We want to build a carrier for the equipment rental firms that serve orchards, market gardens and nurseries. It's a small battery tracked machine with a tipping box that trails after the picker on its own, and can also be driven from handlebars. Their customers get five minutes of instruction, overload it, bump it into posts and return it caked in mud, and then the yard hoses it down. It has to survive that, and a yard mechanic has to be able to work under the raised box safely. If it dies in a row, someone must be able to free it for towing, loaded and without tools.

It carries 300 kg. It has to fit through a 900 mm gate and stand in a 1.6 m bay, and weigh no more than 350 kg empty so it can go on a light trailer. Loaded, keep it under 25 kPa on the ground, and let it clear a 100 mm ridge. It should turn on the spot, climb and park on 15 degrees with a full load, and do at least 3 km/h with the walker up to 2 m ahead. The load floor should be no higher than 550 mm and at least 900 by 650 mm inside, open to both sides for crates. For loose stuff it must tip to at least 40 degrees. The firms have 48 V lithium chargers, and one charge should last a four-hour morning, rolling about half the time.

We'd make about 150 a year. It's a mid-priced product: cost matters, but a breakdown on hire costs more. We're a normal farm machinery builder with machining, welding, cutting, bending and painting, and we can buy in castings, forgings, mouldings, pressings, printed parts, rubber and electronics.

The designer's answer:

**What the ground and the gate decide**

I budget 260 kg empty. Adding up the pieces as the layout settles gives about 297 kg, still to be weighed, so I calculate with that: 597 kg loaded, or 5,860 N.

The two rubber tracks touch the ground over 755 mm between their end rollers. At 150 mm wide they give 25.9 kPa, just too much; at 180 mm they give 21.6 kPa. I take bought 180 mm tracks at 620 mm centres, which makes 800 mm over the rubber.

The hull between them is 390 mm wide. The heights stack up from the ridge: belly at 136 mm, a 200 mm battery on its floor, lid at 383, then buffers, a 40 mm tipping frame and the deck, whose top is at 466 mm. The box reaches over the tracks, since a box only as wide as the hull would miss the 650 mm floor.

**Drives**

Each sprocket has ten teeth at 60 mm pitch, so it works at a radius of 95.5 mm. On 15 degrees gravity asks 5,860 × sin 15° × 0.0955 / 2 = 72 N m a side. Soft ground at a tenth of the weight adds 28. For a turn on the spot with 0.6 friction, the scrubbing moment is 0.6 × 5,860 × 0.755 / 4 = 664 N m. Over the 620 mm track centres that is 102 N m a sprocket, plus the 28.

A 1,100 W motor of 3.5 N m, through 30:1 at 90%, gives 95 N m continuously and 283 at its 10.5 N m peak. Turns and climbs therefore use overload for seconds or minutes. At 3,000 rpm the carrier does 3.6 km/h. An 8 N m spring-applied brake on each motor holds 240 N m at the sprocket.

In-line units across the hull don't fit. Each side has 191 mm, and motor, brake and encoder alone take 185. So the motors lie lengthwise and drive hollow-shaft right-angle reducers. The reducer doesn't carry the track: the sprocket shaft has its own flanged housing with two 6207 bearings, behind a seal that runs on a hardened hub. At twice the peak track pull, 5.9 kN, the outer bearing sees 5.9 × 96.5 / 45 = 12.7 kN, against a static rating of about 15. A 6 mm doubler spreads this over the hull side.

**Mud**

Each track frame is two 4 mm plates joined by square outriggers and sloping webs, which resist the side thrust of turning. Windows let mud fall out, and a scraper stands 3 mm from the rear roller. Rollers and idlers run on two sealed 6204 bearings behind double-lip seals. Those seals run on replaceable hardened stainless sleeves, so grit wears a small ring and not an axle.

The idler slides back 42 mm, which slackens the track for changing. The frames sit on dowels and bolt on from outside into weld nuts, so a yard can swap one once the guard, track and rear roller are off.

**Tipping**

The box hinges at the end away from the handlebars. A full load in mid-deck, with about 59 kg of box and frame, makes 1,580 N m about the hinge. By hand at the headboard that is 1.6 kN, so it needs power. A hydraulic cylinder could be slim, 29 mm bore at 150 bar, but its pump, tank and valves need room that the drives take, and hire machines leak. I choose one self-locking 10 kN electric screw, standing in a drained well.

Its lever at lift-off is 219 mm, so the centred load asks 7.2 kN. With the load's centre a third of the way from the headboard it asks 9.6 kN before friction. There or nearer the headboard it may not lift, and the relay trips. The rod pin floats in slots, so the lowered box rests on two polyurethane buffers and travel shocks bypass the screw.

For work underneath, the box is raised fully and a knob slackened; a stay then swings onto a peg by itself and seats at 38 degrees. If the actuator pulled down with everything it has, I estimate 12.8 kN in the bar. Over 8 × 32 mm that is 50 MPa, and the bar would buckle only at about 36 kN.

**Box**

The deck is 3 mm S355 with folded skirts, on a frame of steel tube. It overhangs the frame by about 200 mm. I estimate 290 MPa when 100 kg stands on a corner, which S235 wouldn't bear. Outriggers would stiffen it, but they add mass.

The gates are 25 mm tube with 1 mm sheet, and hinge down 180 degrees. Bought over-centre latches pull them in, but pins take the side gates' outward load. The end gate has to open first.

**Following**

A radio tag or camera can lose the walker behind foliage and needs explaining. A taut line doesn't. A spring reel holds 2.5 m; its length sets the speed and a guide arm's angle the steering, and the machine stops as the line winds in. The handle hangs on a magnet that lets go at 30 N, so nobody is tied to the carrier. For manual driving, each grip has a sprung rocker for its own track.

**Supply and cables**

A 48 V, 50 Ah lithium iron phosphate pack slides out through a front hatch. It feeds two drivers through a 100 A fuse and a contactor, in 16 mm² cable. Key, both stop buttons and the freewheel lever's switch are in series, so any of them cuts drives and actuator; the key and the stop buttons also drop the brakes. Raising that one lever releases both brakes by cable. One conduit runs up inside the left mast plate to the console, where the control board is away from wet and heat. A fan draws air through a washable pad and out through hooded vents.

**Making it**

At 150 a year press tools and moulds don't pay. Most pieces are laser-cut and folded sheet or sawn tube, welded and powder coated. One exception is the road roller, 1,200 a year: from bar each would start at nearly 8 kg, so it is sand-cast in ductile iron, with draft in its waist, and only rims and seats are turned. The tether housing is printed in nylon.

Assembly starts with the welded hull. Track frames go on, drives are lowered in, and shafts and sprockets fitted from outside. Rear rollers and tracks follow, then electronics and actuator, mast and console, tipping frame and box, and last battery and covers. With the box on its stay, the lid comes off for service.

**Check**

- Payload 300 kg: torque and ground pressure allow driving with it, but frame and outriggers are still to be worked out for travel shocks and the overload to expect on hire. Tipping is met for a centred load, 7.2 of 10 kN. With its centre a third of the deck from the headboard it isn't shown, as 9.6 kN leaves only 4% for friction.
- Width: met, 818 mm over the end latches for a 900 mm gate. Length: met, 1,424 mm with the tether handle for a 1,600 mm bay.
- Mass: 297 kg by estimate, inside 350 but over my own budget; to be weighed.
- Ground pressure: met on that mass, 21.6 kPa on average against 25.
- Ridge: met, 125 mm under the battery hatch's cover for a ridge of 100.
- Floor: met, 466 mm high (at most 550), 1,038 by 736 mm inside (at least 900 by 650), both sides open.
- Tipping: met, 45 degrees where 40 are asked, in about 27 s. Tipping on a slope, or with the load stuck at the lip, ahead of the tracks' front rollers, is to be tested. On slopes steeper than that test passes, a tilt sensor on the control board blocks raising. It blocks driving there too while the box is up, which a contact in the actuator reports; a seated stay blocks driving on any ground.
- Speed: met, 3.6 km/h where 3 will do. Following distance: met, 2.5 m of line for a walker 2 m ahead.
- Slope: parking is met on brake torque, 72 of 240 N m a side. Climbing asks 100 N m against 95 continuous, so short climbs are covered and long ones without rests aren't. A 35:1 reducer would give 110 N m at 3.1 km/h, to be confirmed by a heat test. Rolling half the time, the motors heat only as at a steady 100 × √0.5 = 71 N m.
- Turning on the spot: met within peak torque, 130 of 283 N m a side.
- Morning's work: rolling takes about 586 N × 1 m/s / 0.75 = 780 W, so two hours use 1.6 of 2.4 kWh; to be tested.
- 48 V charging: through a capped inlet for 58 V and 20 A; the firms' plugs and charging voltage are to be checked.
- Freeing it when dead: one lever, no tools, but not yet met. Two tow eyes are welded to the hull beside the hatch, since one in the middle would bar the battery's way out. A two-legged chain hooks into both, and even the whole loaded weight on one eye, 5.9 kN, shears its rim at only 37 MPa. But the lever stays up, and on a slope the loaded carrier then runs away: it must be a sprung one at the handlebars, which drops the brakes when let go and keeps its holder out from between tractor and carrier. Its pull has to be worked out and tried. The present lever takes about 20 N over an arc of 236 mm, so one squeezed through 60 mm would take about 80 N for as long as the tow lasts.
- Work under the box: the stay's bar holds; its pivot, its peg and the frame's twist are to be proof-loaded. For a repair without power the box must be emptied and lifted by hand, and the rod pin drawn. That pin locks behind a washer, and with the washer forgotten it could slip out and the box drop. So a milled cage, screwed to the lug, keeps the washer there and lets it slide 8 mm with the pin along the slot.
- Hosing and knocks: to be tested.
- Five minutes of instruction: to be tried with people new to the machine.
- Price: not costed.

Two weak spots stay open. A load that lands suddenly doubles the 290 MPa at a deck corner, past the 355 at which S355 yields, so the corners need stiffeners. A load near the headboard needs a stronger actuator or a longer lever, unless the buyer agrees to a loading limit, which I have yet to ask. Both stop buttons are at the handlebar end, out of reach for anyone caught at the other, so a third in the same chain must go there. Its place has to be worked out: on the hatch it would be too low for someone pinned at the thighs, and hidden when the end gate hangs open. Above the deck that end has only gates, so its cable would have to follow one as it swings.

**Still able to run away**

The model that follows has neither the sprung lever nor the third stop button yet, and each holds up its release.

design.py (build123d, millimetres) builds the pieces and their assembly, and ends with product, the parts list, where each made piece names the folder of its shop programs. Its other words: bodies: what moves as one, the first standing still; joins: how the copies of a body hold; joints: a tree, each at 0 in the pose drawn; stops: copies that meet at the end of a range; loops: pins that close a linkage; couples: gears, screws, belts and cables; followers: pushed along until they touch; rolls: how it runs on the floor; cables: drawn only; order: each copy with the way it comes from, and how far; show: about six seconds of the product at work; along: threaded on before the wire is fixed; carries: the load of its use; yearly: how many are made in a year; spec: the ratings, loads, sizes and flows of such a product; drives: what moves each axis; tools: tool points with their payload. Part 1 of 5:

FILE: design.py
"""Tracked electric farm carrier, 300 kg, with a tipping box and tether following. x across, y forward from the mast, z up."""
import math
from functools import cache
from itertools import pairwise

from build123d import *

# ---- Tracks: 180 x 60 x 41 links
TRACK_X, TRACK_W, LINKS, PITCH = 310, 180, 41, 60
CARCASS, CORD, TREAD = 13, 6, 15  # thickness, height of the cords in it, height of the blocks
LUG_X, LUG_H, WINDOW = (11, 25), 18, (20, 34)  # guide lugs and sprocket windows
SPROCKET, TEETH, SPROCKET_T, TOOTH_TIP = (-15, 210), 10, 15, 105
WHEEL_R = 89.4  # sprocket root and idler
IDLER, IDLER_T, IDLER_HUB_D = (873, 205), 15, 64
ROLLER_Y, ROLLER_R, ROLLER_W, RIM_Z, RIM_T = (60, 398, 653, 815), 57, 96, 29.5, 5  # the first leaves 12 of stone clearance to the sprocket's teeth
WAIST = [(29, 4 - RIM_Z, 4), (29, RIM_Z - 4, 4)]  # as cast, with 8 degrees of draft
ROLLER_Z = TREAD + CARCASS + ROLLER_R
CARRIER, CARRIER_R, CARRIER_W, CARRIER_WAIST, CARRIER_RIM_Z = (579, 244), 52, 90, 58, 27  # its groove is 5 deeper than the lugs, and clears the tension screw
SPAN, HUB_W = 52, 68  # over the two bearings of a wheel, and over their lip seals
B6204, B6207, WHEEL_SEAL = (20, 47, 14), (35, 72, 17), (26, 47, 7)  # bore, outside, width
WHEEL_SEAT, CARRIER_SEAT, AXLE_SEAT = B6204[1] - 0.02, B6204[1] - 0.08, B6204[0] - 0.02  # N7 for the ring that turns, tighter in acetal; g6 for the one that stands
SLEEVE_BORE, SLEEVE_PROUD, SLEEVE_LEAD = B6204[0] + 0.1, 0.4, (1.5, 20)  # a seal's sleeve stands proud of its axle, so the bolts clamp it; length and degrees of its lead-in
AXLE_RING, AXLE_GROOVE = (17, 1.5), (17.7, 2.1, 4)  # the O-ring under each sleeve, squeezed 20%, and its groove: diameter, width, from the axle's end
HOUSING_SEAT, SHAFT_SEAT, HUB_SEAT = B6207[1] + 0.02, B6207[0] + 0.01, B6207[0] - 0.05  # H7 and k5: the housing and the hub slide on

# ---- Track frames and guards
GAP, FRAME_T, YOKE_T = 104, 4, 5  # between the frame plates
YOKE_W, ROLLER_STACK = GAP - 1, GAP - 0.6  # over a yoke, and over a roller's sleeves: both go in with play for coat and weld pull, and their bolts draw the plates in
IDLER_STACK = YOKE_W - 2 * YOKE_T - 0.4
WEBS = [((247, 187), 212, 144), ((699, 180), -30, 72)]  # from each outrigger toward its end roller: root, slope, length
OUTRIGGER_Y, OUTRIGGER_Z, OUTRIGGER, FLANGE_T = (272, 680), 205, 50, 10
FLANGE_BOLTS, DOWEL_D, DOWEL_Y, KEY_HOLE = (60, 96), 8, 38, 18  # the frame bolts go in from outside, over and through the frame plates
YOKE_Y, YOKE_H, YOKE_L, YOKE_BLOCK_T, TENSION_L = 766, 40, 125, 12, 160  # the yoke's back, its height, its legs, the block between them and its screw
IDLER_TRAVEL, TENSION_SLEEVE = (-42, 15), (25, 4, 58)  # run back, the idler gives 64 of slack, and the lugs need 57 to pass the wheels; sleeve: diameter, wall, length
SCRAPER, SCRAPER_BOLTS = (154, 76), 42  # middle and pitch of the two bolts low on each inner plate
SCRAPER_GAP = 3  # they hold a blade so far ahead of the rear roller's rims
GUARD_X, GUARD_T, GUARD_Z, GUARD_LIP = 398, 2, (84, 246), 30
GUARD_SCREWS = [(167, 225), (124, 110), (531, 172), (735, 160)]

# ---- Hull
HULL_X, SIDE_T, SKIN_T, BELLY_Z, HULL_TOP, HULL_FRONT = 195, 4, 3, 136, 360, 1015
INNER_X, FLOOR_Z = HULL_X - SIDE_T, BELLY_Z + SKIN_T
NOSE = [(-79, HULL_TOP), (-128, HULL_TOP), (-196, 215), (-196, 170), (-155, BELLY_Z), (-120, BELLY_Z)]
LID_T, LID_Z, LID_Y, LID_SKIRT_Z, LID_SLOT, BOLT_Z = 1.5, 383, (40, 712), 326, (31, 475), 338
LID_SCREW_Y, LID_TOP_SCREWS, COVER_SCREWS = (100, 380, 655), [(s * 55, 700) for s in (1, -1)], [(s * 176, y) for s in (1, -1) for y in (-57, -4)]
LID_EDGE_SCREWS, LID_REAR_SCREWS = [(s * 176, y) for s in (1, -1) for y in (180, 340, 500, 660)], [(s * 135, 55) for s in (1, -1)]
WALL_TOP, STEP_Y, LEDGE, REAR_LEDGE, TOP_T = 378, 45, 30, 38, 1.5  # the seats of lid and rear cover
FRONT_Y, HATCH, HATCH_SCREWS = 985, (149, FLOOR_Z, 358), [(s * 172, z) for s in (1, -1) for z in (160, 248, 336)]  # the battery's way out: half width, sill, lintel
HATCH_FOOT = FLOOR_Z - 13  # the sill is flush with the floor, so the seal's seat hangs below it
NUT_HOLE, COVER_HOLE, NUT_HEAD, THIN_TAPE, THICK_TAPE = 9, 7.5, 2, 3, 5  # covers bear on the heads of M6 rivet nuts, which leaves their foam squeezed 30 to 33%
WEEP_D, WEEP_HOLES = 8, [(0, -100), (0, 255), (48, 520), (-48, 520), (168, 840), (-168, 840)]
WELD_NUT, WELD_NUT_HOLE = (17, 8, 1.15), 12.5  # DIN 929 M10: across flats, height, centring collar; and the hole that its collar enters
HULL_GLAND, GLAND_D = (-170, -108), 25
FAN_Z, FAN, FAN_T, FAN_PCD = 310, 80, 25, 101  # blows from the actuator's well over both drives
GRILLE, GRILLE_SLOT, GRILLE_PITCH = (44, 64, 72, 72, 64, 44), 8, 11  # slots that keep fingers and leaves from the fan
VENT, VENT_Y, VENT_Z = (100, 7), 160, (284, 298, 312)  # the air leaves behind the tracks' top runs
HOOD, HOOD_Z = (116, 78, 16), 284  # over the vents and open below: width, height, depth
FILTER, FILTER_Z, FILTER_WAY, FILTER_WAY_D = (75, 15, 82), 274, (0, 312), 50  # foam pad before the grille, its foot, and the plugged hole in the lid by which it comes out
WELL_X, FOOT_T = 37, 20  # drained well round the actuator, and the blocks at its foot
WELL_HOLES = [(296, 202), (470, 199), (604, 208)]  # cable ways
WAY_X, WAY_Z, WAY_D = (125, 70), 345, 30  # cable ways in the bulkheads
EAR_T, EAR_HOLE = 8, 20.2
TOW_EYE, TOW_HOLE = (1028, 180), 24  # beside the hatch, with the hole clear of wall and cover; it ends 8 short of the end gate as that hangs open

# ---- Rear panel, in its own plane
PANEL_W, PANEL_H, PANEL_T, PANEL_Z = 330, 92, 2, 266
PANEL_WINDOW, GASKET_T, GASKET_SEATED = [(-148, -31, 20), (148, -31, 20), (148, 33, 20), (-148, 33, 20)], 2, 1.6  # the gasket is drawn free, and seats 20% thinner
PANEL_SCREWS = [(x, y) for x in (-118, 0, 118) for y in (-39, 39)] + [(-158, 0), (158, 0)]
INLET, POWER, BREAKER, METER, PANEL_STOP = (-108, 4), (-32, 18), (-38, -18), (34, 0), (110, 0)
SWITCH_D, SWITCH_HOLE = 22, 22.3  # IEC 60947-5-1 panel hole

# ---- Track drives
RATIO, MOTOR_X, MOTOR_Y, MOTOR_FRAME, MOTOR_L, MOTOR_BOLTS = 30, 125, 79, 120, 130, 92
BRAKE_D, BRAKE_L, BRAKE_PCD, ENCODER_BOLTS = 103, 42.8, 90, 50
HOUSING_L, HOUSING_FLANGE, HOUSING_BOLTS, SPIGOT = 80, 12, 75, 80
RELEASE_R, RELEASE_Z, RELEASE_SWING = 100, 15, 8  # a brake's release lever: radius of the cable's eye, height of the pivot, degrees
FREEWHEEL, FREEWHEEL_PIVOT, FREEWHEEL_SWING = (-40, -109), 12, 90  # the lever that works both, on the nose behind the apron: place, height of the pivot, degrees
FREEWHEEL_SCREWS, FREEWHEEL_NECK, FREEWHEEL_CABLES = 64, (20, 18), [(5, 3), (5, -3)]
DRIVE_PLATE_T, SEATS = 6, (4, 49)  # the two 6207, from the drive plate's face
SHAFT_IN, SHAFT_OUT, HUB_END, HUB_FLANGE, HUB_PCD, HUB_PILOT = -106, 117, 119, 12, 80, 55
KEY_IN, KEY_OUT = (8, 7, 50, 4, -61), (10, 8, 40, 5, 93)  # DIN 6885: width, height, length, depth, middle
HUB_KEYWAY = 20.8  # DIN 6885, from the axis
HUB_LAND, HUB_LEAD, HUB_RELIEF = 50, (5, 20), (49.5, 3)  # land of the 50 x 72 seal, DIN 3760; length and degrees of its lead-in; diameter and width of its grinding relief
SPIGOT_L, REDUCER_BORE, END_WASHER_T, END_BOLT_L = 13, 30, 10, 30
SPROCKET_Z = TRACK_X - HULL_X - DRIVE_PLATE_T - SPROCKET_T / 2

# ---- Electrics
TRAY, TRAY_T, TRAY_SCREWS = (115, 476), 6, (80, 350)
DRIVER_Y, DRIVER_SCREWS, UNIT_X, UNIT_Y, UNIT_SCREWS = 440, (90, 156), (85, 145), 590, 88
BATTERY_Y, BATTERY, BATTERY_SCREWS, POST_Y, POST_Z = 840, (290, 280, 200), (220, 200), 958, 307
POSTS, FUSE_X, FUSE_H = {"minus": 125, "auxiliary": 70, "charge": -70, "plus": -97}, -28, 26
GUIDE_H, GUIDE_PLAY, CLIP_Y, LEAD_Z = 15, 1, 880, WALL_TOP - 9  # the battery slides between guides, under its clipped leads
BOARD, BOARD_R, BOARD_SCREWS, BOARD_Z, BOARD_STANDOFF = (100, 160, 1.6), 3, (88, 148), 908, 10  # on the console's lid, out of the wet and the drives' heat
BOARD_SOCKETS = {"hull": (0, 66), "console": (0, -70)}
SPLITTER_Y, SPLITTER, SPLITTER_STUDS = 100, (100, 160, 26), 184  # the hull's potted junction block
SOCKETS = {"supply": (40, 52), "right driver": (40, 18), "relay": (40, -16), "right brake": (40, -50), "contactor": (-40, 52),
           "left driver": (-40, 18), "left brake": (-40, -16), "panel": (-40, -50), "console": (0, -68), "freewheel": (0, -23), "stay": (0, 23), "fan": (0, 68)}

# ---- Mast and console
MAST_T, MAST_BOLT_Y, RUNG_Y, RUNG_Z, RUNG_D = 8, (-94, -40, 14), -177, (625, 722), 25
SHIM_T, TIE_HOLE_Z = 1.5, (428, 512)  # hull and console go between the uprights with play; shims of 1, 1.5 or 2 then fill it
MAST_X = HULL_X + SHIM_T
RUNG_L = 2 * MAST_X - 0.6
BAR, BAR_D, BAR_T, BAR_X, GRIP_L, POD_X, POD_TOP, POD_LEAD_Z = (-162, 977), 22, 2, 360, 120, 226, 17, 955
LEAD_HOLE = 8  # in an upright, for cable ties; one more takes the throttle lead's grommet
CONSOLE_T, BRACKET_T, BRACKET_Z = 1.5, 3, (880, 940)
CONSOLE = [(-142, 998), (-191, 998), (-241, 956), (-241, 869), (-197, 827), (-142, 827)]
CONSOLE_SCREWS, CONSOLE_LID_SCREWS = [(-205, 925), (-184, 925)], [(s * 178, z) for s in (1, -1) for z in (892, 928)]
BUTTON_X, SELECTOR_X, STOP_X, PILOT, KEY_X = (-166, -130), -88, 96, (124, 14), 157
TOGGLE, RESET_Z, STRIP_Z, STRIP_L, LAMP_X, LAMP_SCREWS = (150, -180), 892, 923, 324, 132, 86
FASCIA_X, FASCIA_H, FASCIA_T, FASCIA_SCREWS = (42, 186), 56, 1.5, (128, 42)
CONSOLE_GLAND, JUNCTION, JUNCTION_SCREWS, TETHER_WAY = (-178, -164), (20, -181), 176, 14
LID_LIP, ROCKER_Z, ROCKER_GAP = 12, POD_TOP - 1.5, 2

# ---- Tether unit
TETHER_Z, TETHER_Y, TETHER_W, CAP_H, NECK_SCREW_X = 1000, (-302, -176), 74, 32, 23
REEL_Y, REEL_CORE, GUIDE_Y, EYE_R, EYE_Z, LINE_Z = -236, 36, -283, 69, 984, 1012
CAP_SCREWS = [(s * 27, GUIDE_Y - 2.9) for s in (1, -1)]  # their bosses stop the guide at 60 degrees
REEL_D, REEL_FLANGE, REEL_KNOT_X, GUIDE_SHAFT_Z, GUIDE_SCREW_Z, LINE_L = 62, 1.5, -11, 8.5, 6, 2500  # the line fills four layers and leaves 5 of flange
SHROUD_D, SHROUD_GAP, SHROUD_SLOT = 68, 0.8, (1, 13)  # wall round the reel, too near its flanges for the line to pass, and the line's way out
REEL_Z, CASSETTE_W, CASSETTE_Z, JOURNAL = (3, 16), 63, (17, 27), (8, 18, 25)  # the guide's journal in the cap: diameter, from, to
HANDLE_Z, HANDLE_L, HANDLE_D, HANDLE_GRIP = 980, 152, 26, 62
LINE_HOLE, KNOT_HOLE = 2.5, 6
LINE_END, MAGNET, MAGNET_PILOT, MAGNET_THREAD = (15.6, 11), (16, 4.5), (8, 2), (3, 13)  # the handle hangs on a magnet, which lets the line go at 30 N

# ---- Tipping frame and box, about the hinge as lowered
HINGE, TIP, TIP_MAX = (950, 407), 33, 45
RAIL_X, RAIL, RAIL_Y, RAIL_Z, CROSS_Y, STRINGER_X, DECK_BOLT_X = 170, 40, (-960, 25), 16, (-940, -678, -255, -45), 60, 120
RAIL_T, CROSS_T, STRINGER, BOLT_SLEEVE = 2, 3, 30, (14, 2, RAIL)  # sleeve: diameter, wall, length
HINGE_SHAFT, BUSH_SEAT, BOSS_X, CIRCLIP_X = 19.95, 23, HULL_X - 2.5, HULL_X + EAR_T + 0.6  # each bush's flange stands 1 off its ear
RAM_FOOT, RAM_EYE, RAM_PIN, FORK_X, LUG_T = (323, 165), (-295, 38), 12, 11, 6  # a lever of 219 at lift-off: 300 kg asks 7.2 kN in the middle of the deck, 9.6 kN a third from its head
LUG_SLOT, PIN_WAY, PIN_WAY_D, ROD_GRIP = 8, (-298, RAIL_Z + RAIL / 2), 22, 210  # the rod pin floats in slots once the box is down, and is drawn from outside the right rail
PIN_WASHER = (RAM_PIN + 0.1, 18, 2)  # DIN 988, behind the left lug's slot: the rod pin's balls lock on its round bore however the pin turns
CAGE_T, CAGE_SLOT, CAGE_SCREWS = 5, 15, [(-6, -21), (9, -21)]  # the washer's cage: its slot passes the pin's balls but not the washer; screws from the pin's middle
STAY_X, STAY_T, STAY_W, STAY_L, STAY_PIN = 204, 8, 32, 280, 16  # service stay on the left rail; with the box fully raised it swings onto its peg, and seats at 38 degrees
STAY_TINE, STAY_HORN, STAY_KNOB, STAY_DROOP = 8, 44, 240, 6  # how far the fork's tine and horn pass the seat; radius of the knob, and degrees by which the stowed stay hangs under it
STAY_PEG, PEG_D, PEG_FOOT = (688, 345), 16, 36  # over the front bulkhead, and aft of the stay's pivot at every angle
STAY_SWITCH, STAY_SWITCH_D, STAY_SWITCH_L, STAY_SWITCH_GAP = (665, 307), 12, 35, 2  # it sees the horn's tip 3 before the fork seats
BOX_X, BOX_Y, DECK_T, SKIRT, SLOT_Y = 394, (-990, 100), 3, 45, (-864, -445, -26)
NOTCH_Y, NOTCH = (-755, -135), (98, 9)
DECK_BEND, SKIRT_END = 6, 7  # the inside radius that 3 mm S355 bears, and how far a skirt ends from its corner
DECK_Z = RAIL_Z + RAIL + DECK_T
TUBE, TUBE_T, SHEET_T, GATE_H, HEAD_H = 25, 1.5, 1, 247, 272
GATE_Z, SIDE_L, END_L, HEAD_L = DECK_Z + 3, BOX_Y[1] - BOX_Y[0] - TUBE - 3, 2 * BOX_X, 2 * (BOX_X - TUBE - 3)
RIB_U, HOOK_U, HEAD_HOOK_U, SIDE_HINGE_U, END_HINGE_U = 358, (180, 445), 220, 310, 250
SIDE_LATCH, END_LATCH_Z, LATCH_CRANKED = (376, 206), 190, {"side": 30, "end": 0}  # x and z of the pivots; how far each lever is bent from the line of pull
LATCH_SPAN, LATCH_THROW, LATCH_GUIDE, LATCH_OVER, LATCH_OPEN = 56, 12, 24, 10, 90  # from the pivot to keeper, crank and guide pin; degrees past centre and to open
LATCH_T, LATCH_HALF, LATCH_L, KEEPER_NECK, PAD_Z = 4, 7.5, 72, (4.5, 10.5), 130
# The latches only draw the gates in. A side's outward load goes through a pin at each end: 500 N on its top rail is 480 N on a plunger that bears 1200
PLUNGER, TONGUE_T, TONGUE_GAP, PIN_SOCKET = (326, 316), 8, 2, 12  # x and z of the plunger inside the headboard, the tongue that carries it, and the hole of either pin
PLUNGER_D, PLUNGER_THREAD, PLUNGER_PIN, PLUNGER_TRAVEL = 16, 26, 10, 8
CORNER_PIN, CORNER_PIN_TIP, CORNER_PIN_V = (10, 41), (6, 10), 80  # from the end gate into each side: diameter and length, the same of its tapered tip, and height over the gates' middle

# ---- Threads (diameter, depth), clearance holes and ring grooves (diameter, width)
COARSE = {3: 0.5, 4: 0.7, 5: 0.8, 6: 1, 8: 1.25, 10: 1.5, 12: 1.75, 16: 2}
AXLE_THREAD, SHAFT_THREAD, POST_THREAD, RUNG_THREAD, EYE_THREAD = (10, 20), (12, 27), (6, 12), (8, 20), (5, 14)
CLEAR_M8, CLEAR_M10, CLEAR_M16, PILOT_HOLE = 9, 11, 17, 2.2
CLINCH = {4: (5.4, 7.9, 2), 5: (6.4, 8.7, 2), 6: (8.7, 11, 4)}  # hole, body, height
HOUSING_GROOVE, HINGE_GROOVE, PIN_GROOVE, STAY_GROOVE = (75, 2.65), (19, 1.3), (9, 1.15), (12, 1.35)  # DIN 472, DIN 471, and both DIN 6799

ADD, CUT = Mode.ADD, Mode.SUBTRACT
SIDES = (1, -1)
UP, DOWN, FORE, AFT = (0, 0, 1), (0, 0, -1), (0, 1, 0), (0, -1, 0)


# ======== Features
def disc(d, z0, z1, mode=ADD):
    with Locations((0, 0, (z0 + z1) / 2)):
        Cylinder(d / 2, abs(z1 - z0), mode=mode)


def block(x0, x1, y0, y1, z0, z1, mode=ADD):
    with Locations(((x0 + x1) / 2, (y0 + y1) / 2, (z0 + z1) / 2)):
        Box(abs(x1 - x0), abs(y1 - y0), abs(z1 - z0), mode=mode)


def pad(w, h, r, z0, z1, mode=ADD, at=(0, 0)):
    extrude(Pos(*at, z0) * outline(*[(x * w / 2, y * h / 2, r) for x, y in ((-1, -1), (1, -1), (1, 1), (-1, 1))]), amount=z1 - z0, dir=UP, mode=mode)


def holes(d, places, z0=-20, z1=20, on=Plane.XY):
    with Locations(*[Location(on) * Pos(*p) for p in places]):
        disc(d, z0, z1, CUT)


def tapped(d, depth, on):
    """A blind tapped hole into the face `on`, with its tap drill and the drill's point."""
    core, deep = d - COARSE[d], depth + 3 * COARSE[d]
    section = Plane.XZ * outline((0, 0), (d / 2, 0), (d / 2, -depth), (core / 2, -depth), (core / 2, -deep), (0, -deep - 0.3 * core))
    revolve(on * section, Axis(on.position, on.z_axis.direction), mode=CUT)


def break_edges(part, size, *rims):
    """Chamfers the round edges (diameter, z) of a turned piece."""
    round_edges = part.edges().filter_by(GeomType.CIRCLE)
    chamfer([e for e in round_edges for d, z in rims if abs(2 * e.radius - d) < 0.01 and abs(e.arc_center.Z - z) < 0.01], size)


def outline(*corners):
    """A polygon; a corner (x, y, r) is rounded."""
    with BuildSketch() as sketch:
        Polygon(*[c[:2] for c in corners], align=None)
        for x, y, r in (c for c in corners if len(c) > 2):
            fillet(sketch.vertices().sort_by_distance((x, y, 0))[0], r)
    return sketch.sketch


def arm(width, length, degrees, at=(0, 0)):
    """A round-ended bar that reaches so far from a point."""
    with BuildSketch() as sketch:
        with Locations(Pos(*at) * Rot(0, 0, degrees) * Pos(length / 2, 0)):
            SlotCenterToCenter(length, width)
    return sketch.sketch


def plate(sketch, t, on=Plane.XY, mode=ADD):
    extrude(on * sketch, amount=t, dir=on.z_dir, mode=mode)


def strip(points, t):
    """The section of a folded sheet that lies left of these points, bent to an inside radius of t."""
    ways = [(Vector(b) - Vector(a)).normalized() for a, b in pairwise(points)]
    near, far = [], []
    for p, a, b in zip(points, [ways[0], *ways], [*ways, ways[-1]]):
        q = Vector(p) + Vector(UP).cross(a + b) * (t / (1 + a.dot(b)))
        turn = a.cross(b).Z
        radii = [(), ()] if abs(turn) < 1e-6 else [(2 * t,), (t,)] if turn > 0 else [(t,), (2 * t,)]
        near.append((*p, *radii[0]))
        far.append((q.X, q.Y, *radii[1]))
    return outline(*near, *far[::-1])


def flange(a, b, out, up, t, length, angle=90, taper=(0, 0), radius=None):
    """An edge flange from a to b on the sheet's inner face: it leaves toward `out` and is bent toward `up`, inside radius t unless given."""
    a, b, out, up = map(Vector, (a, b, out, up))
    axis, along = Axis(a + up * (radius or t), out.cross(up)), (b - a).normalized()
    revolve(Face(Wire.make_polygon([a, b, b - up * t, a - up * t])), axis, angle)
    leg = Face(Wire.make_polygon([a, b, b + out * length - along * taper[1], a + out * length + along * taper[0]]))
    extrude(leg.rotate(axis, angle), amount=t, dir=(-up).rotate(Axis((0, 0, 0), axis.direction), angle))


def grid(w, h, x=0, y=0):
    return [(x + i * w / 2, y + j * h / 2) for i in SIDES for j in SIDES]


def polar(r, degrees):
    return r * math.cos(math.radians(degrees)), r * math.sin(math.radians(degrees))


def ring_of(pcd, count, first=0):
    return [polar(pcd / 2, first + 360 * k / count) for k in range(count)]


def aim(x, y, z, way, x_dir=(1, 0, 0)):
    return Location(Plane((x, y, z), x_dir=x_dir, z_dir=way))


def side(s, x, y=0, z=0):
    """A place on the right (s = 1) or left, with z outward and x forward."""
    return aim(s * x, y, z, (s, 0, 0), FORE)


def upright(x):
    """The place of a plate drawn in y and z, with its left face at x."""
    return Location(Plane.YZ.offset(x))


def facet(a, b, z=None):
    """The outer face of a folded strip between two of its corners, at its middle or at height z."""
    f = 0.5 if z is None else (z - a[1]) / (b[1] - a[1])
    return Plane((0, a[0] + f * (b[0] - a[0]), a[1] + f * (b[1] - a[1])), x_dir=(1, 0, 0), z_dir=(0, b[1] - a[1], a[0] - b[0]))


FLIP = Rot(180, 0, 0)
PANEL_FACE, SLOPE, BREAST, CHIN = facet(*NOSE[1:3], PANEL_Z), facet(*CONSOLE[1:3]), facet(*CONSOLE[2:4], RESET_Z), facet(*CONSOLE[3:5])


# ======== Hull
def hull_side():
    """Both ledges are folded inward; their reliefs are welded shut with the hull's seams."""
    low, high, y0, y1 = HULL_TOP - 2 * SIDE_T, WALL_TOP - 2 * SIDE_T, NOSE[0][0] + 5, STEP_Y - 5
    with BuildPart() as wall:
        plate(outline(NOSE[0], *[(*p, 4) for p in NOSE[1:5]], (HULL_FRONT, BELLY_Z, 10), (HULL_FRONT, high), (STEP_Y, high), (STEP_Y, low - 4), (y1, low - 4), (y1, low),
                      (y0, low), (y0, low - 4), (y0 - 5, low - 4)), SIDE_T)
        flange((y0, low, 0), (y1, low, 0), FORE, DOWN, SIDE_T, REAR_LEDGE - 2 * SIDE_T)
        flange((STEP_Y, high, 0), (HULL_FRONT, high, 0), FORE, DOWN, SIDE_T, LEDGE - 2 * SIDE_T)
        holes(SPIGOT + 0.4, [SPROCKET])
        holes(CLEAR_M10, grid(HOUSING_BOLTS, HOUSING_BOLTS, *SPROCKET) + [(y, BOLT_Z) for y in MAST_BOLT_Y])
        holes(WELD_NUT_HOLE, [p for y in OUTRIGGER_Y for p in grid(*FLANGE_BOLTS, y, OUTRIGGER_Z)])
        holes(NUT_HOLE, [(y, BOLT_Z) for y in LID_SCREW_Y])
        holes(NUT_HOLE, [(y, x - INNER_X) for x, y in COVER_SCREWS[:2]], -6, 6, Plane.XZ.offset(-HULL_TOP))
        holes(NUT_HOLE, [(y, x - INNER_X) for x, y in LID_EDGE_SCREWS if x > 0], -6, 6, Plane.XZ.offset(-WALL_TOP))
        holes(DOWEL_D + 0.2, [(OUTRIGGER_Y[0] + DOWEL_Y, OUTRIGGER_Z)])
        with BuildSketch():
            with Locations((OUTRIGGER_Y[1] + DOWEL_Y, OUTRIGGER_Z)):  # a slot, so that the front dowel sets only the height
                SlotCenterToCenter(2, DOWEL_D + 0.2)
            with Locations(*[(VENT_Y, z) for z in VENT_Z]):
                SlotOverall(*VENT)
        extrude(amount=SIDE_T, mode=CUT)
    return wall.part


@cache
def make_right_side():
    return hull_side()


@cache
def make_left_side():
    with BuildPart() as wall:
        add(hull_side())
        mirror(about=Plane.XY, mode=Mode.REPLACE)
        holes(STAY_SWITCH_D, [STAY_SWITCH])
    return wall.part


@cache
def make_vent_hood():  # keeps the track's mud and wash water from the vents; its corners are welded shut
    (w, h, deep), t = HOOD, LID_T
    x, y, z, hang = w / 2 - 2 * t, h / 2 - 2 * t, deep - t, deep - 2 * t
    with BuildPart() as hood:
        plate(mirrored((x, -h / 2), (x, y - 1), (x - 1, y - 1), (x - 1, y)), t, Plane.XY.offset(z))
        flange((1 - x, y, z), (x - 1, y, z), FORE, DOWN, t, hang)
        for s in SIDES:
            flange((s * x, -h / 2, z), (s * x, y - 1, z), (s, 0, 0), DOWN, t, hang)
            block(s * (x + t), s * w / 2, y - 1, h / 2, 0, hang)
            block(s * (x - 1), s * (x + t - 0.5), y + t, h / 2, 0, hang)
    return hood.part


FREEWHEEL_HOLES = [(FREEWHEEL[0] + s * FREEWHEEL_SCREWS / 2, FREEWHEEL[1]) for s in SIDES]


@cache
def make_nose():
    with BuildPart() as nose:
        plate(strip(NOSE, SKIN_T), 2 * INNER_X, Plane.YZ.offset(-INNER_X))
        plate(outline(*PANEL_WINDOW), 2 * SKIN_T, PANEL_FACE.offset(-1.5 * SKIN_T), CUT)
        holes(CLINCH[4][0], PANEL_SCREWS, -5, 1, PANEL_FACE)
        for d, places in ((GLAND_D + 0.5, [HULL_GLAND]), (FREEWHEEL_NECK[0] + 0.5, [FREEWHEEL]), (CLINCH[5][0], FREEWHEEL_HOLES)):
            holes(d, places, -5, 1, Plane.XY.offset(HULL_TOP))
    return nose.part


PLATE_STUDS = [p for s in SIDES for p in grid(*TRAY_SCREWS, s * TRAY[0], TRAY[1])] + [(0, SPLITTER_Y + s * SPLITTER_STUDS / 2) for s in SIDES]


@cache
def make_belly():
    with BuildPart() as belly:
        block(-INNER_X, INNER_X, NOSE[-1][0], FRONT_Y, 0, SKIN_T)
        holes(6, PLATE_STUDS)
        holes(CLEAR_M8, grid(*BATTERY_SCREWS, 0, BATTERY_Y))
        holes(WEEP_D, WEEP_HOLES)
        holes(20, [(0, 400), (0, 640)])  # drains of the well
    return belly.part


def mirrored(*half):
    """An outline from its corners at +x."""
    return outline(*half, *[(-c[0], *c[1:]) for c in half[::-1]])


def bulkhead(*top):
    shoulder, neck = WALL_TOP - 12, HULL_X - LEDGE - 0.5
    with BuildPart() as wall:
        plate(mirrored((INNER_X - 8, FLOOR_Z), (INNER_X, FLOOR_Z + 8), (INNER_X, shoulder), (neck, shoulder, 3), (neck, WALL_TOP), *top), SKIN_T)
        holes(WAY_D, [(s * x, WAY_Z) for s in SIDES for x in WAY_X])
    return wall.part


@cache
def make_rear_bulkhead():  # its two pads carry the lid under the box's buffers
    x, top = DECK_BOLT_X, LID_Z - LID_T
    with BuildPart() as wall:
        add(bulkhead((x + 30, WALL_TOP), (x + 24, top), (x - 24, top), (x - 30, WALL_TOP)))
        with BuildSketch():
            for n, length in enumerate(GRILLE):
                with Locations((0, FAN_Z + GRILLE_PITCH * (n - (len(GRILLE) - 1) / 2))):
                    SlotOverall(length, GRILLE_SLOT)
        extrude(amount=SKIN_T, mode=CUT)
        holes(4, [(u, FAN_Z + v) for u, v in ring_of(FAN_PCD, 4)])
    return wall.part


@cache
def make_filter_ledge():  # the pad stands behind its lip, wedged between the well plates
    lip = FILTER[1] + LID_T
    with BuildPart() as ledge:
        plate(strip([(0, -LID_T), (lip, -LID_T), (lip, 15)], LID_T), 2 * WELL_X, Plane.YZ.offset(-WELL_X))
    return ledge.part


@cache
def make_front_bulkhead():
    return bulkhead()


@cache
def make_front_frame():
    (x, sill, lintel), under, neck = HATCH, WALL_TOP - SIDE_T, HULL_X - LEDGE - 0.5
    with BuildPart() as frame:
        plate(mirrored((INNER_X, HATCH_FOOT, 4), (INNER_X, under, SIDE_T + 1), (neck, under), (neck, WALL_TOP)), SIDE_T)
        plate(mirrored((x, sill, 3), (x, lintel, 3)), SIDE_T, mode=CUT)
        holes(NUT_HOLE, HATCH_SCREWS)
    return frame.part


@cache
def make_hull_top():
    with BuildPart() as top:
        plate(mirrored((INNER_X - 8, OUTRIGGER_Y[1] + 1), (INNER_X - 8, HULL_FRONT - 2, 6)), TOP_T)
        holes(NUT_HOLE, LID_TOP_SCREWS)
    return top.part


@cache
def make_drive_plate():  # spreads the sprocket's overhung load over the hull's side
    with BuildPart() as doubler:
        plate(mirrored((110, -68, 15), (110, 106, 15)), DRIVE_PLATE_T)
        holes(SPIGOT + 0.4, [(0, 0)])
        holes(CLEAR_M10, grid(HOUSING_BOLTS, HOUSING_BOLTS))
    return doubler.part


@cache
def make_well_plate():
    y0, y1 = OUTRIGGER_Y[0] + SKIN_T / 2, OUTRIGGER_Y[1] - SKIN_T / 2
    with BuildPart() as well:
        plate(outline((y0 + 3, FLOOR_Z), (y1 - 3, FLOOR_Z), (y1, FLOOR_Z + 3), (y1, WALL_TOP), (y0, WALL_TOP), (y0, FLOOR_Z + 3)), SKIN_T)
        holes(WAY_D, WELL_HOLES)
        holes(RAM_PIN + 0.6, [RAM_FOOT])
    return well.part


@cache
def make_foot_block():  # takes the actuator's thrust into belly and well plate
    floor = FLOOR_Z - RAM_FOOT[1]
    with BuildPart() as foot:
        plate(outline((-36, floor), (30, floor), (12, 16, 16), (-16, 16, 16)), FOOT_T)
        holes(RAM_PIN + 0.3, [(0, 0)], 0, FOOT_T)
    return foot.part


@cache
def make_hinge_ear():
    with BuildPart() as ear:
        plate(outline((-42, -110, 6), (42, -110, 6), (42, -45, 20), (20, 24, 18), (-20, 24, 18), (-42, -45, 20)), EAR_T)
        holes(EAR_HOLE, [(0, 0)])
    return ear.part


@cache
def make_tow_eye():  # one on each side, for a two-legged chain
    with BuildPart() as eye:
        plate(outline((-78, -32, 6), (-10, -32, 10), (22, -22, 20), (22, 22, 20), (-10, 32, 10), (-78, 32, 6)), EAR_T)
        holes(TOW_HOLE, [(0, 0)])
    return eye.part


@cache
def make_rear_cover():
    (x, y), front = LID_REAR_SCREWS[0], STEP_Y - 1
    with BuildPart() as cover:  # its two tabs carry the standoffs by which the lid's rear screws squeeze the step seal
        plate(mirrored((INNER_X - 1, -92, 4), (INNER_X - 1, front, 4), (x + 18, front, 3), (x + 12, y + 9, 6), (x - 12, y + 9, 6), (x - 18, front, 3)), LID_T)
        holes(COVER_HOLE, COVER_SCREWS)
        holes(5.5, LID_REAR_SCREWS)
    return cover.part


@cache
def make_lid():
    """The actuator rises through a slot that is open to the front, so the lid comes off under the raised box."""
    z, x, y0, y1 = LID_Z - LID_T, HULL_X + NUT_HEAD - LID_T, LID_Y[0] + 2 * LID_T, LID_Y[1]
    hang, rear_z = z - LID_T, HULL_TOP + NUT_HEAD + LID_T + (z - WALL_TOP)
    with BuildPart() as lid:
        plate(mirrored((x - 1, y0), (x - 1, y0 + 1), (x, y0 + 1), (x, y1), (LID_SLOT[0], y1, 6), (*LID_SLOT, 12)), LID_T, Plane.XY.offset(z))
        flange((1 - x, y0, z), (x - 1, y0, z), AFT, DOWN, LID_T, hang - rear_z)
        for s in SIDES:
            flange((s * x, y0 + 1, z), (s * x, y1, z), (s, 0, 0), DOWN, LID_T, hang - LID_SKIRT_Z)
            block(s * (x + LID_T), s * (x + 2 * LID_T), LID_Y[0], y0 + 1, LID_SKIRT_Z, hang)  # both skirts run on into a closed corner
            block(s * (x - 1), s * (x + LID_T - 0.5), LID_Y[0], LID_Y[0] + LID_T, rear_z, hang)
        holes(COVER_HOLE, [(y, BOLT_Z) for y in LID_SCREW_Y], -HULL_X - 5, HULL_X + 5, Plane.YZ)
        for d, places in ((COVER_HOLE, LID_TOP_SCREWS + LID_EDGE_SCREWS), (6, LID_REAR_SCREWS), (FILTER_WAY_D, [FILTER_WAY])):
            holes(d, places, on=Plane.XY.offset(z))
        room = PEG_FOOT / 2 + 4  # the left skirt is notched round the stay's peg
        block(-HULL_X - 5, -HULL_X, STAY_PEG[0] - room, y1, LID_SKIRT_Z, STAY_PEG[1] + room, CUT)
    return lid.part


@cache
def make_battery_cover():
    low, high, half = HATCH_FOOT - 1, WALL_TOP - SIDE_T - 1, INNER_X - 6
    with BuildPart() as cover:
        plate(strip([(15, high), (0, high), (0, low), (15, low)], LID_T), 2 * half, Plane.YZ.offset(-half))
        holes(COVER_HOLE, HATCH_SCREWS, -3, 1, Plane.XZ)
    return cover.part


@cache
def make_battery_guide():  # one on each side: they lead the pack in and stop it over its screw holes
    x, back = BATTERY[0] / 2 + GUIDE_PLAY + SKIN_T, BATTERY_Y - BATTERY[1] / 2 - SKIN_T
    with BuildPart() as guide:
        plate(strip([(x - 45, back), (x, back), (x, FRONT_Y - 10)], SKIN_T), GUIDE_H, Plane.XY.offset(-GUIDE_H / 2))
    return guide.part


def panel_sheet(t, play):
    """The rear panel's outline, with holes so much wider than its devices."""
    with BuildPart() as panel:
        with BuildSketch():
            SlotOverall(PANEL_W, PANEL_H)
        extrude(amount=t)
        holes(4.5, PANEL_SCREWS)
        for d, places in ((SWITCH_D, [POWER, PANEL_STOP]), (12, [BREAKER]), (40, [INLET])):
            holes(d + play, places)
        pad(46 + play, 24 + play, 1, -1, t + 1, CUT, at=METER)
    return panel.part


@cache
def make_panel_gasket():  # backs the whole panel, grips each device and is squeezed under its nut
    return panel_sheet(GASKET_T, -0.4)


@cache
def make_rear_panel():
    return panel_sheet(PANEL_T, SWITCH_HOLE - SWITCH_D)


@cache
def make_tray():  # heat-spreading electronics plate
    with BuildPart() as tray:
        pad(118, 374, 8, 0, TRAY_T)
        holes(6.6, grid(*TRAY_SCREWS))
        holes(4, grid(*DRIVER_SCREWS, 0, DRIVER_Y - TRAY[1]) + grid(UNIT_X[1] - UNIT_X[0], UNIT_SCREWS, 0, UNIT_Y - TRAY[1]))
    return tray.part


@cache
def make_control_board():
    with BuildPart() as board:
        pad(*BOARD[:2], BOARD_R, 0, BOARD[2])
        holes(3.2, grid(*BOARD_SCREWS))
    return board.part


# ======== Undercarriage
TRACK_WHEELS = [(*SPROCKET, WHEEL_R), (ROLLER_Y[0], ROLLER_Z, ROLLER_R), (ROLLER_Y[-1], ROLLER_Z, ROLLER_R), (*IDLER, WHEEL_R)]


def wraps():
    """For each wheel that the track bends round: its centre, radius, and the angles at which the track meets and leaves it."""
    leave = [math.degrees(math.atan2(b[1] - a[1], b[0] - a[0]) - math.acos((a[2] - b[2]) / math.dist(a[:2], b[:2]))) for a, b in pairwise([*TRACK_WHEELS, TRACK_WHEELS[0]])]
    return [(Vector(w[:2]), w[2], a % 360, a % 360 + (b - a) % 360) for w, a, b in zip(TRACK_WHEELS, [leave[-1], *leave], leave)]


def track_line(height):
    """The closed line at this height above the track's inner face, from the sprocket's rearmost point."""
    (c, r, a, b), *others = wraps()
    arcs = [Edge.make_three_point_arc(*[c + Vector(polar(r + height, t)) for t in (a, (a + b) / 2, b)]) for c, r, a, b in [(c, r, 180, b), *others, (c, r, a, 180)]]
    return [edge for one, two in pairwise(arcs) for edge in (one, Edge.make_line(one @ 1, two @ 0))] + arcs[-1:]


def track_band(low, high):
    return Face(Wire(track_line(high)), [Wire(track_line(low))])


def track_row(phase, root, tip, low, high):
    """One block a link, root long at height low and tip long at height high."""
    edges, faces = track_line(CORD), []
    for k in range(LINKS):
        run = (k + phase) * sum(e.length for e in edges) / LINKS
        for edge in edges:
            if run <= edge.length:
                break
            run -= edge.length
        p, t = edge @ (run / edge.length), edge % (run / edge.length)
        n = t.cross(Vector(UP))
        faces.append(Face(Wire.make_polygon([p + t * (u / 2) + n * (h - CORD) for u, h in ((-root, low), (-tip, high), (tip, high), (root, low))])))
    return faces


@cache
def make_track():
    half, top = TRACK_W / 2, CARCASS + TREAD

    def row(faces, z0, z1):
        return [Solid.extrude(Pos(0, 0, z) * f, (0, 0, z1 - z0)) for f in faces for z in (z0, -z1)]

    with BuildPart() as track:
        extrude(track_band(0, CARCASS), amount=half, both=True)
        envelope = track_band(1, top)
        inner, outer = ([(f & envelope).face() for f in track_row(phase, 42, 24, CORD, top + 1)] for phase in (0.5, 0))
        add(row(inner, 8, 46) + row(outer, 52, half) + row(track_row(0.5, 28, 12, CORD, -LUG_H), *LUG_X))
        add([Solid.extrude(Pos(0, 0, -WINDOW[0] / 2) * f, (0, 0, WINDOW[0])) for f in track_row(0, WINDOW[1], WINDOW[1], -3, CARCASS + 1)], mode=CUT)
    return track.part


@cache
def make_sprocket():
    tooth = outline((WHEEL_R - 4, -14), (TOOTH_TIP, -6, 4), (TOOTH_TIP, 6, 4), (WHEEL_R - 4, 14))
    with BuildPart() as sprocket:
        with BuildSketch() as wheel:
            with PolarLocations(0, TEETH):
                add(tooth)
            Circle(WHEEL_R)
            fillet([v for v in wheel.vertices() if abs(Vector(v).length - WHEEL_R) < 0.01], 3)
        extrude(amount=SPROCKET_T)
        holes(HUB_PILOT + 0.4, [(0, 0)])
        holes(CLEAR_M10, ring_of(HUB_PCD, 5, 180))
        holes(24, ring_of(132, TEETH, 18))
    return sprocket.part


def sprocket_hub(stock=0):
    """With so much grinding stock a side on the seal's land and in the bore."""
    (lead, degrees), nose, end = HUB_LEAD, SEATS[1] + B6207[2], SPROCKET_Z - HUB_FLANGE - HUB_RELIEF[1]
    slope = math.tan(math.radians(degrees))
    land, mouth, run, bore = HUB_LAND / 2 + stock, HUB_LAND / 2 - lead * slope, lead + stock / slope, B6207[0] - 2 * stock
    with BuildPart() as hub:
        revolve(Plane.XZ * outline((0, nose), (mouth, nose), (land, nose + run), (land, end), (0, end)), Axis.Z)
        disc(HUB_RELIEF[0], end, SPROCKET_Z)
        disc(104, SPROCKET_Z - HUB_FLANGE, SPROCKET_Z)
        disc(HUB_PILOT, SPROCKET_Z, HUB_END)
        disc(bore, nose, HUB_END, CUT)
        break_edges(hub, 1, (HUB_PILOT, HUB_END), (104, SPROCKET_Z), (104, SPROCKET_Z - HUB_FLANGE))
        break_edges(hub, 1 + stock, (bore, nose), (bore, HUB_END))
        block(0, HUB_KEYWAY, -KEY_OUT[0] / 2, KEY_OUT[0] / 2, nose, HUB_END, CUT)
        holes(10, ring_of(HUB_PCD, 5, 180), nose, HUB_END)
    return hub.part


@cache
def make_hub():  # the seal's land is induction hardened to 50 HRC, and plunge ground without lead in one holding with the bore
    return sprocket_hub()


@cache
def make_drive_shaft():
    with BuildPart() as shaft:
        disc(REDUCER_BORE - 0.02, SHAFT_IN, 2)
        disc(SHAFT_SEAT, 2, SEATS[1] + B6207[2])
        disc(HUB_SEAT, 2, SHAFT_OUT)
        disc(44, SEATS[0] + B6207[2], SEATS[1])
        break_edges(shaft, 1, (REDUCER_BORE - 0.02, SHAFT_IN), (SHAFT_SEAT, 2), (HUB_SEAT, SHAFT_OUT))
        for (w, _, length, depth, z), r in ((KEY_IN, REDUCER_BORE / 2), (KEY_OUT, B6207[0] / 2)):
            with BuildSketch(Plane.YZ.offset(r - depth)):
                with Locations((0, z)):
                    SlotOverall(length, w, rotation=90)
            extrude(amount=depth + 1, mode=CUT)
        tapped(*SHAFT_THREAD, Pos(0, 0, SHAFT_OUT))
    return shaft.part


@cache
def make_end_washer():
    with BuildPart() as washer:
        disc(50, 0, END_WASHER_T)
        disc(13, 0, END_WASHER_T, CUT)
    return washer.part


@cache
def make_housing():
    clip = SEATS[1] + B6207[2]
    with BuildPart() as housing:
        disc(SPIGOT - 0.04, -SPIGOT_L, 0)
        disc(128, 0, HOUSING_FLANGE)
        disc(86, HOUSING_FLANGE, HOUSING_L)
        disc(64, -SPIGOT_L, HOUSING_L, CUT)
        disc(HOUSING_SEAT, SEATS[0], HOUSING_L, CUT)
        disc(HOUSING_GROOVE[0], clip, clip + HOUSING_GROOVE[1], CUT)
        break_edges(housing, 1, (SPIGOT - 0.04, -SPIGOT_L), (128, 0), (128, HOUSING_FLANGE), (86, HOUSING_L), (HOUSING_SEAT, HOUSING_L))
        holes(CLEAR_M10, grid(HOUSING_BOLTS, HOUSING_BOLTS))
    return housing.part


@cache
def make_ring_spacer():  # between the outer rings of the two 6207
    with BuildPart() as spacer:
        disc(B6207[1] - 0.2, SEATS[0] + B6207[2], SEATS[1])
        disc(64, SEATS[0] + B6207[2], SEATS[1], CUT)
    return spacer.part


def wheel_seats(seat=WHEEL_SEAT):
    """Two seats, each for a 6204 and its lip seal, with a shoulder between them."""
    disc(41, -HUB_W / 2, HUB_W / 2, CUT)
    for s in SIDES:
        disc(seat, s * (SPAN / 2 - B6204[2]), s * HUB_W / 2, CUT)
    return [(seat, s * HUB_W / 2) for s in SIDES]


@cache
def make_road_roller():  # two rims straddle the guide lugs
    with BuildPart() as roller:
        revolve(Plane.XZ * outline((0, -ROLLER_W / 2), (ROLLER_R, -ROLLER_W / 2), (ROLLER_R, -RIM_Z), *WAIST, (ROLLER_R, RIM_Z), (ROLLER_R, ROLLER_W / 2), (0, ROLLER_W / 2)), Axis.Z)
        for s in SIDES:
            disc(2 * (ROLLER_R - RIM_T), s * HUB_W / 2, s * ROLLER_W / 2, CUT)
        break_edges(roller, 1, *wheel_seats(), *[(2 * ROLLER_R, s * ROLLER_W / 2) for s in SIDES])
    return roller.part


def idler_hub(seat):
    with BuildPart() as hub:
        disc(IDLER_HUB_D, -HUB_W / 2, HUB_W / 2)
        disc(IDLER_HUB_D + 6, -IDLER_T / 2 - 4, -IDLER_T / 2)
        break_edges(hub, 1 + (WHEEL_SEAT - seat) / 2, *wheel_seats(seat))
        break_edges(hub, 1, *[(IDLER_HUB_D, s * HUB_W / 2) for s in SIDES])
    return hub.part


@cache
def make_idler_hub():
    return idler_hub(WHEEL_SEAT)


@cache
def make_idler_disc():
    with BuildPart() as idler:
        disc(2 * WHEEL_R, 0, IDLER_T)
        holes(IDLER_HUB_D + 0.4, [(0, 0)])
        holes(34, ring_of(118, 8))
    return idler.part

@cache
def make_carrier_roller():
    with BuildPart() as roller:
        disc(CARRIER_WAIST, -HUB_W / 2, HUB_W / 2)
        for s in SIDES:
            disc(2 * CARRIER_R, s * CARRIER_RIM_Z, s * CARRIER_W / 2)
            disc(CARRIER_WAIST, s * HUB_W / 2, s * CARRIER_W / 2, CUT)
        break_edges(roller, 1, *wheel_seats(CARRIER_SEAT), *[(2 * CARRIER_R, s * CARRIER_W / 2) for s in SIDES])
    return roller.part


def axle_end(stack):
    """Half the length of the axle in a stack of sleeves, bearings and spacer."""
    return stack / 2 - SLEEVE_PROUD


def ring_groove(stack):
    """From and to along the axle."""
    outer = axle_end(stack) - AXLE_GROOVE[2]
    return outer - AXLE_GROOVE[1], outer


def axle(stack):
    end, (z0, z1) = axle_end(stack), ring_groove(stack)
    with BuildPart() as part:
        disc(AXLE_SEAT, -end, end)
        break_edges(part, 0.8, (AXLE_SEAT, end), (AXLE_SEAT, -end))
        for s in SIDES:
            disc(AXLE_SEAT + 1, s * z0, s * z1, CUT)
            disc(AXLE_GROOVE[0], s * z0, s * z1)
        for face in (Pos(0, 0, end), Pos(0, 0, -end) * FLIP):
            tapped(*AXLE_THREAD, face)
    return part.part


def seal_sleeve(stack, stock=0):
    """The hardened and ground land of a lip seal, with so much grinding stock a side."""
    (lead, degrees), z0, z1, bore = SLEEVE_LEAD, SPAN / 2, stack / 2, SLEEVE_BORE / 2
    slope = math.tan(math.radians(degrees))
    land, mouth, run = WHEEL_SEAL[0] / 2 + stock, WHEEL_SEAL[0] / 2 - lead * slope, lead + stock / slope
    with BuildPart() as part:
        revolve(Plane.XZ * outline((bore, z0), (mouth, z0), (land, z0 + run), (land, z1 - run), (mouth, z1), (bore, z1)), Axis.Z)
        break_edges(part, 0.5, (SLEEVE_BORE, z0), (SLEEVE_BORE, z1))
    return part.part


@cache
def make_bearing_spacer():  # keeps the axle bolts' pull off the balls
    end = SPAN / 2 - B6204[2]
    with BuildPart() as spacer:
        disc(WHEEL_SEAL[0], -end, end)
        disc(SLEEVE_BORE, -end, end, CUT)
        break_edges(spacer, 0.5, *[(d, s * end) for d in (WHEEL_SEAL[0], SLEEVE_BORE) for s in SIDES])
    return spacer.part


@cache
def make_roller_axle():
    return axle(ROLLER_STACK)


@cache
def make_roller_sleeve():
    return seal_sleeve(ROLLER_STACK)


@cache
def make_idler_axle():
    return axle(IDLER_STACK)


@cache
def make_idler_sleeve():
    return seal_sleeve(IDLER_STACK)


@cache
def make_yoke_leg():
    with BuildPart() as leg:
        plate(outline((0, -YOKE_H / 2), (YOKE_L, -YOKE_H / 2, 8), (YOKE_L, YOKE_H / 2, 8), (0, YOKE_H / 2)), YOKE_T)
        holes(CLEAR_M10, [(IDLER[0] - YOKE_Y, 0)])
    return leg.part


@cache
def make_yoke_block():  # the tension screw is run in flush and welded; twice the track's peak pull, 5.9 kN, bends the block at 250 MPa
    with BuildPart() as part:
        block(YOKE_T - YOKE_W / 2, YOKE_W / 2 - YOKE_T, -YOKE_H / 2, YOKE_H / 2, 0, YOKE_BLOCK_T)
        holes(16, [(0, 0)])
    return part.part


SCRAPER_HOLES = [(SCRAPER[0] + s * SCRAPER_BOLTS / 2, SCRAPER[1]) for s in SIDES]


@cache
def make_scraper():  # drawn about the middle of its bolts, with z across the track
    half = SCRAPER[0] - ROLLER_Y[0] - ROLLER_R - SCRAPER_GAP
    with BuildPart() as scraper:
        plate(strip([(-12, 0), (16, 0), (16, (GAP + ROLLER_W) / 2)], SKIN_T), 2 * half, Plane.YZ.offset(-half))
        holes(CLEAR_M8, [(s * SCRAPER_BOLTS / 2, 0) for s in SIDES], -1, SKIN_T + 1)
    return scraper.part


@cache
def make_frame_plate():
    y, z = CARRIER
    with BuildPart() as frame:
        plate(outline((35, 64, 10), (840, 64, 10), (905, 170, 20), (905, 240, 15), (y + 45, 240, 15), (y + 18, z + 20, 12), (y - 18, z + 20, 12), (y - 45, 240, 15), (102, 240, 15), (102, 180, 60), (80, 126, 50), (35, 100, 12)), FRAME_T)
        holes(CLEAR_M10, [(v, ROLLER_Z) for v in ROLLER_Y] + [CARRIER])
        holes(CLEAR_M8, SCRAPER_HOLES)
        for v in OUTRIGGER_Y:
            pad(OUTRIGGER + 0.4, OUTRIGGER + 0.4, 6, -1, 5, CUT, at=(v, OUTRIGGER_Z))
        with BuildSketch():
            with Locations((IDLER[0] + sum(IDLER_TRAVEL) / 2, IDLER[1])):
                SlotCenterToCenter(IDLER_TRAVEL[1] - IDLER_TRAVEL[0], CLEAR_M10)
        extrude(amount=FRAME_T, mode=CUT)
        for w, h, at in ((90, 56, (235, 108)), (110, 56, (440, 188))):  # mud windows
            pad(w, h, 15, -1, 5, CUT, at=at)
        for w, h, at in ((48, 54, (625, 203)), (44, 54, (735, 205))):  # a spanner reaches both tension nuts through these
            pad(w, h, 8, -1, 5, CUT, at=at)
        holes(KEY_HOLE, [(v + s * FLANGE_BOLTS[0] / 2, OUTRIGGER_Z - FLANGE_BOLTS[1] / 2) for v in OUTRIGGER_Y for s in SIDES])
    return frame.part


def web(length):
    """Makes an H of the two frame plates, against the side thrust of skid steering."""
    with BuildPart() as part:
        block(-GAP / 2, GAP / 2, 0, length, -FRAME_T, 0)
    return part.part


@cache
def make_rear_web():
    return web(WEBS[0][2])


@cache
def make_front_web():
    return web(WEBS[1][2])


def tube(w, h, wall, length, mitred=False):
    """Rectangular tube along x; a mitred one is longest at -y."""
    with BuildPart() as part:
        with BuildSketch(Plane.YZ):
            RectangleRounded(w, h, 2 * wall)
            RectangleRounded(w - 2 * wall, h - 2 * wall, wall, mode=CUT)
        extrude(amount=length / 2, both=True)
        for s in SIDES if mitred else ():
            split(bisect_by=Plane((s * (length - w) / 2, 0, 0), z_dir=(-s, -1, 0)), keep=Keep.TOP)
    return part.part


OUTRIGGER_L = TRACK_X + GAP / 2 + FRAME_T + 5 - HULL_X - FLANGE_T
TENSION_X = TRACK_X - HULL_X - FLANGE_T - OUTRIGGER_L / 2
STANDOFF_L = GUARD_X - GUARD_T - (TRACK_X + GAP / 2 + FRAME_T)


@cache
def make_outrigger():
    with BuildPart() as outrigger:
        add(tube(OUTRIGGER, OUTRIGGER, CROSS_T, OUTRIGGER_L))
        holes(TENSION_SLEEVE[0] + 0.25, [(TENSION_X, 0)], -30, 30, Plane.XZ)  # for the tension sleeve; it drains the other
    return outrigger.part


def pipe(d, wall, length):
    with BuildPart() as part:
        disc(d, -length / 2, length / 2)
        disc(d - 2 * wall, -length / 2, length / 2, CUT)
    return part.part


@cache
def make_tension_sleeve():  # the tension nuts lock against its ends
    return pipe(*TENSION_SLEEVE)


@cache
def make_outrigger_flange():
    with BuildPart() as part:
        pad(FLANGE_BOLTS[0] + 44, FLANGE_BOLTS[1] + 32, 12, 0, FLANGE_T)
        holes(CLEAR_M10, grid(*FLANGE_BOLTS))
        holes(DOWEL_D, [(DOWEL_Y, 0)])
    return part.part


@cache
def make_guard_post():
    with BuildPart() as post:
        disc(14, 0, STANDOFF_L)
        break_edges(post, 0.5, (14, STANDOFF_L))
        tapped(*POST_THREAD, Pos(0, 0, STANDOFF_L))
    return post.part


def guard():
    low, high = GUARD_Z
    with BuildPart() as part:
        plate(outline((20, low), (20, low + 3), (14, low + 3), (-76, 196, 8), (-76, 220, 8), (-55, high - 3), (-50, high - 3), (-50, high), (514, high), (514, high - 4), (574, high - 4), (574, high), (850, high),
                      (850, high - 3), (856, high - 3, 2), (856, 188, 6), (905, 180, 5), (868, 104, 15), (846, low + 3), (838, low + 3), (838, low), (644, low), (644, low + 3), (626, 112, 6), (340, 112, 6), (314, low + 3), (314, low)), GUARD_T)
        for y0, y1, z, way, length, taper in ((-50, 514, high, FORE, 31, (3, 22)), (574, 850, high, FORE, 28, (3, 8)), (20, 314, low, AFT, 20, (5, 20)), (644, 838, low, AFT, 20, (9, 18))):
            flange((y0, z, 0), (y1, z, 0), way, DOWN, GUARD_T, length, GUARD_LIP, taper)
        holes(6.6, GUARD_SCREWS)
    return part.part


@cache
def make_right_guard():
    return guard()


@cache
def make_left_guard():
    with BuildPart() as part:
        add(guard())
        mirror(about=Plane.XY, mode=Mode.REPLACE)
    return part.part


# ======== Mast and console
@cache
def make_upright():
    with BuildPart() as part:
        plate(outline((32, 320, 6), (32, 362, 6), (-112, 362, 40), (-146, 408, 50), (-146, 826, 50), (-139, 862, 50), (-139, 1000, 14), (-192, 1000, 5), (-243, 957, 5), (-243, 868, 5), (-202, 828, 8), (-202, 392, 60), (-140, 320, 40)), MAST_T)
        holes(CLEAR_M10, [(y, BOLT_Z) for y in MAST_BOLT_Y])
        holes(CLEAR_M8, [(RUNG_Y, z) for z in RUNG_Z])
        holes(BAR_D + 0.4, [BAR])
        holes(LEAD_HOLE, [(BAR[0], POD_LEAD_Z), *[(RUNG_Y, z) for z in TIE_HOLE_Z]])
        holes(6.6, CONSOLE_SCREWS)
    return part.part


@cache
def make_mast_shim():
    with BuildPart() as shim:
        pad(MAST_BOLT_Y[2] - MAST_BOLT_Y[0] + 28, 28, 4, 0, SHIM_T, at=(MAST_BOLT_Y[1], BOLT_Z))
        holes(CLEAR_M10, [(y, BOLT_Z) for y in MAST_BOLT_Y])
    return shim.part


@cache
def make_console_shim():  # closes the console's end; its slot passes the handlebar
    with BuildPart() as shim:
        plate(outline(*[(*p, 3) for p in CONSOLE]), SHIM_T)
        plate(arm(BAR_D + 1, 30, 0, BAR), SHIM_T, mode=CUT)
        holes(14, [(BAR[0], POD_LEAD_Z)])  # clears the lip of the throttle lead's grommet
        holes(6.6, CONSOLE_SCREWS)
    return shim.part


@cache
def make_mast_plate():
    top, low = RUNG_Z[0] - RUNG_D / 2 - 1, 520
    with BuildPart() as part:
        plate(outline((-MAST_X, top), (-MAST_X, low), (-146, low, 3), (-139, low + 6, 3), (139, low + 6, 3), (146, low, 3), (MAST_X, low), (MAST_X, top)), SKIN_T)
    return part.part


@cache
def make_apron():
    with BuildPart() as apron:
        plate(strip([(-160, 392), (-192, 392), (-150, 338)], SKIN_T), 2 * MAST_X, Plane.YZ.offset(-MAST_X))
    return apron.part


@cache
def make_rung():
    with BuildPart() as rung:
        disc(RUNG_D, -RUNG_L / 2, RUNG_L / 2)
        break_edges(rung, 0.8, *[(RUNG_D, s * RUNG_L / 2) for s in SIDES])
        for end in (Pos(0, 0, RUNG_L / 2), Pos(0, 0, -RUNG_L / 2) * FLIP):
            tapped(*RUNG_THREAD, end)
    return rung.part


@cache
def make_handlebar():
    return pipe(BAR_D, BAR_T, 2 * BAR_X)


FASCIA_MID = sum(FASCIA_X) / 2
FASCIA_HOLES = [(s * FASCIA_MID + u * FASCIA_SCREWS[0] / 2, v * FASCIA_SCREWS[1] / 2) for s in SIDES for u in (-1, 0, 1) for v in SIDES]
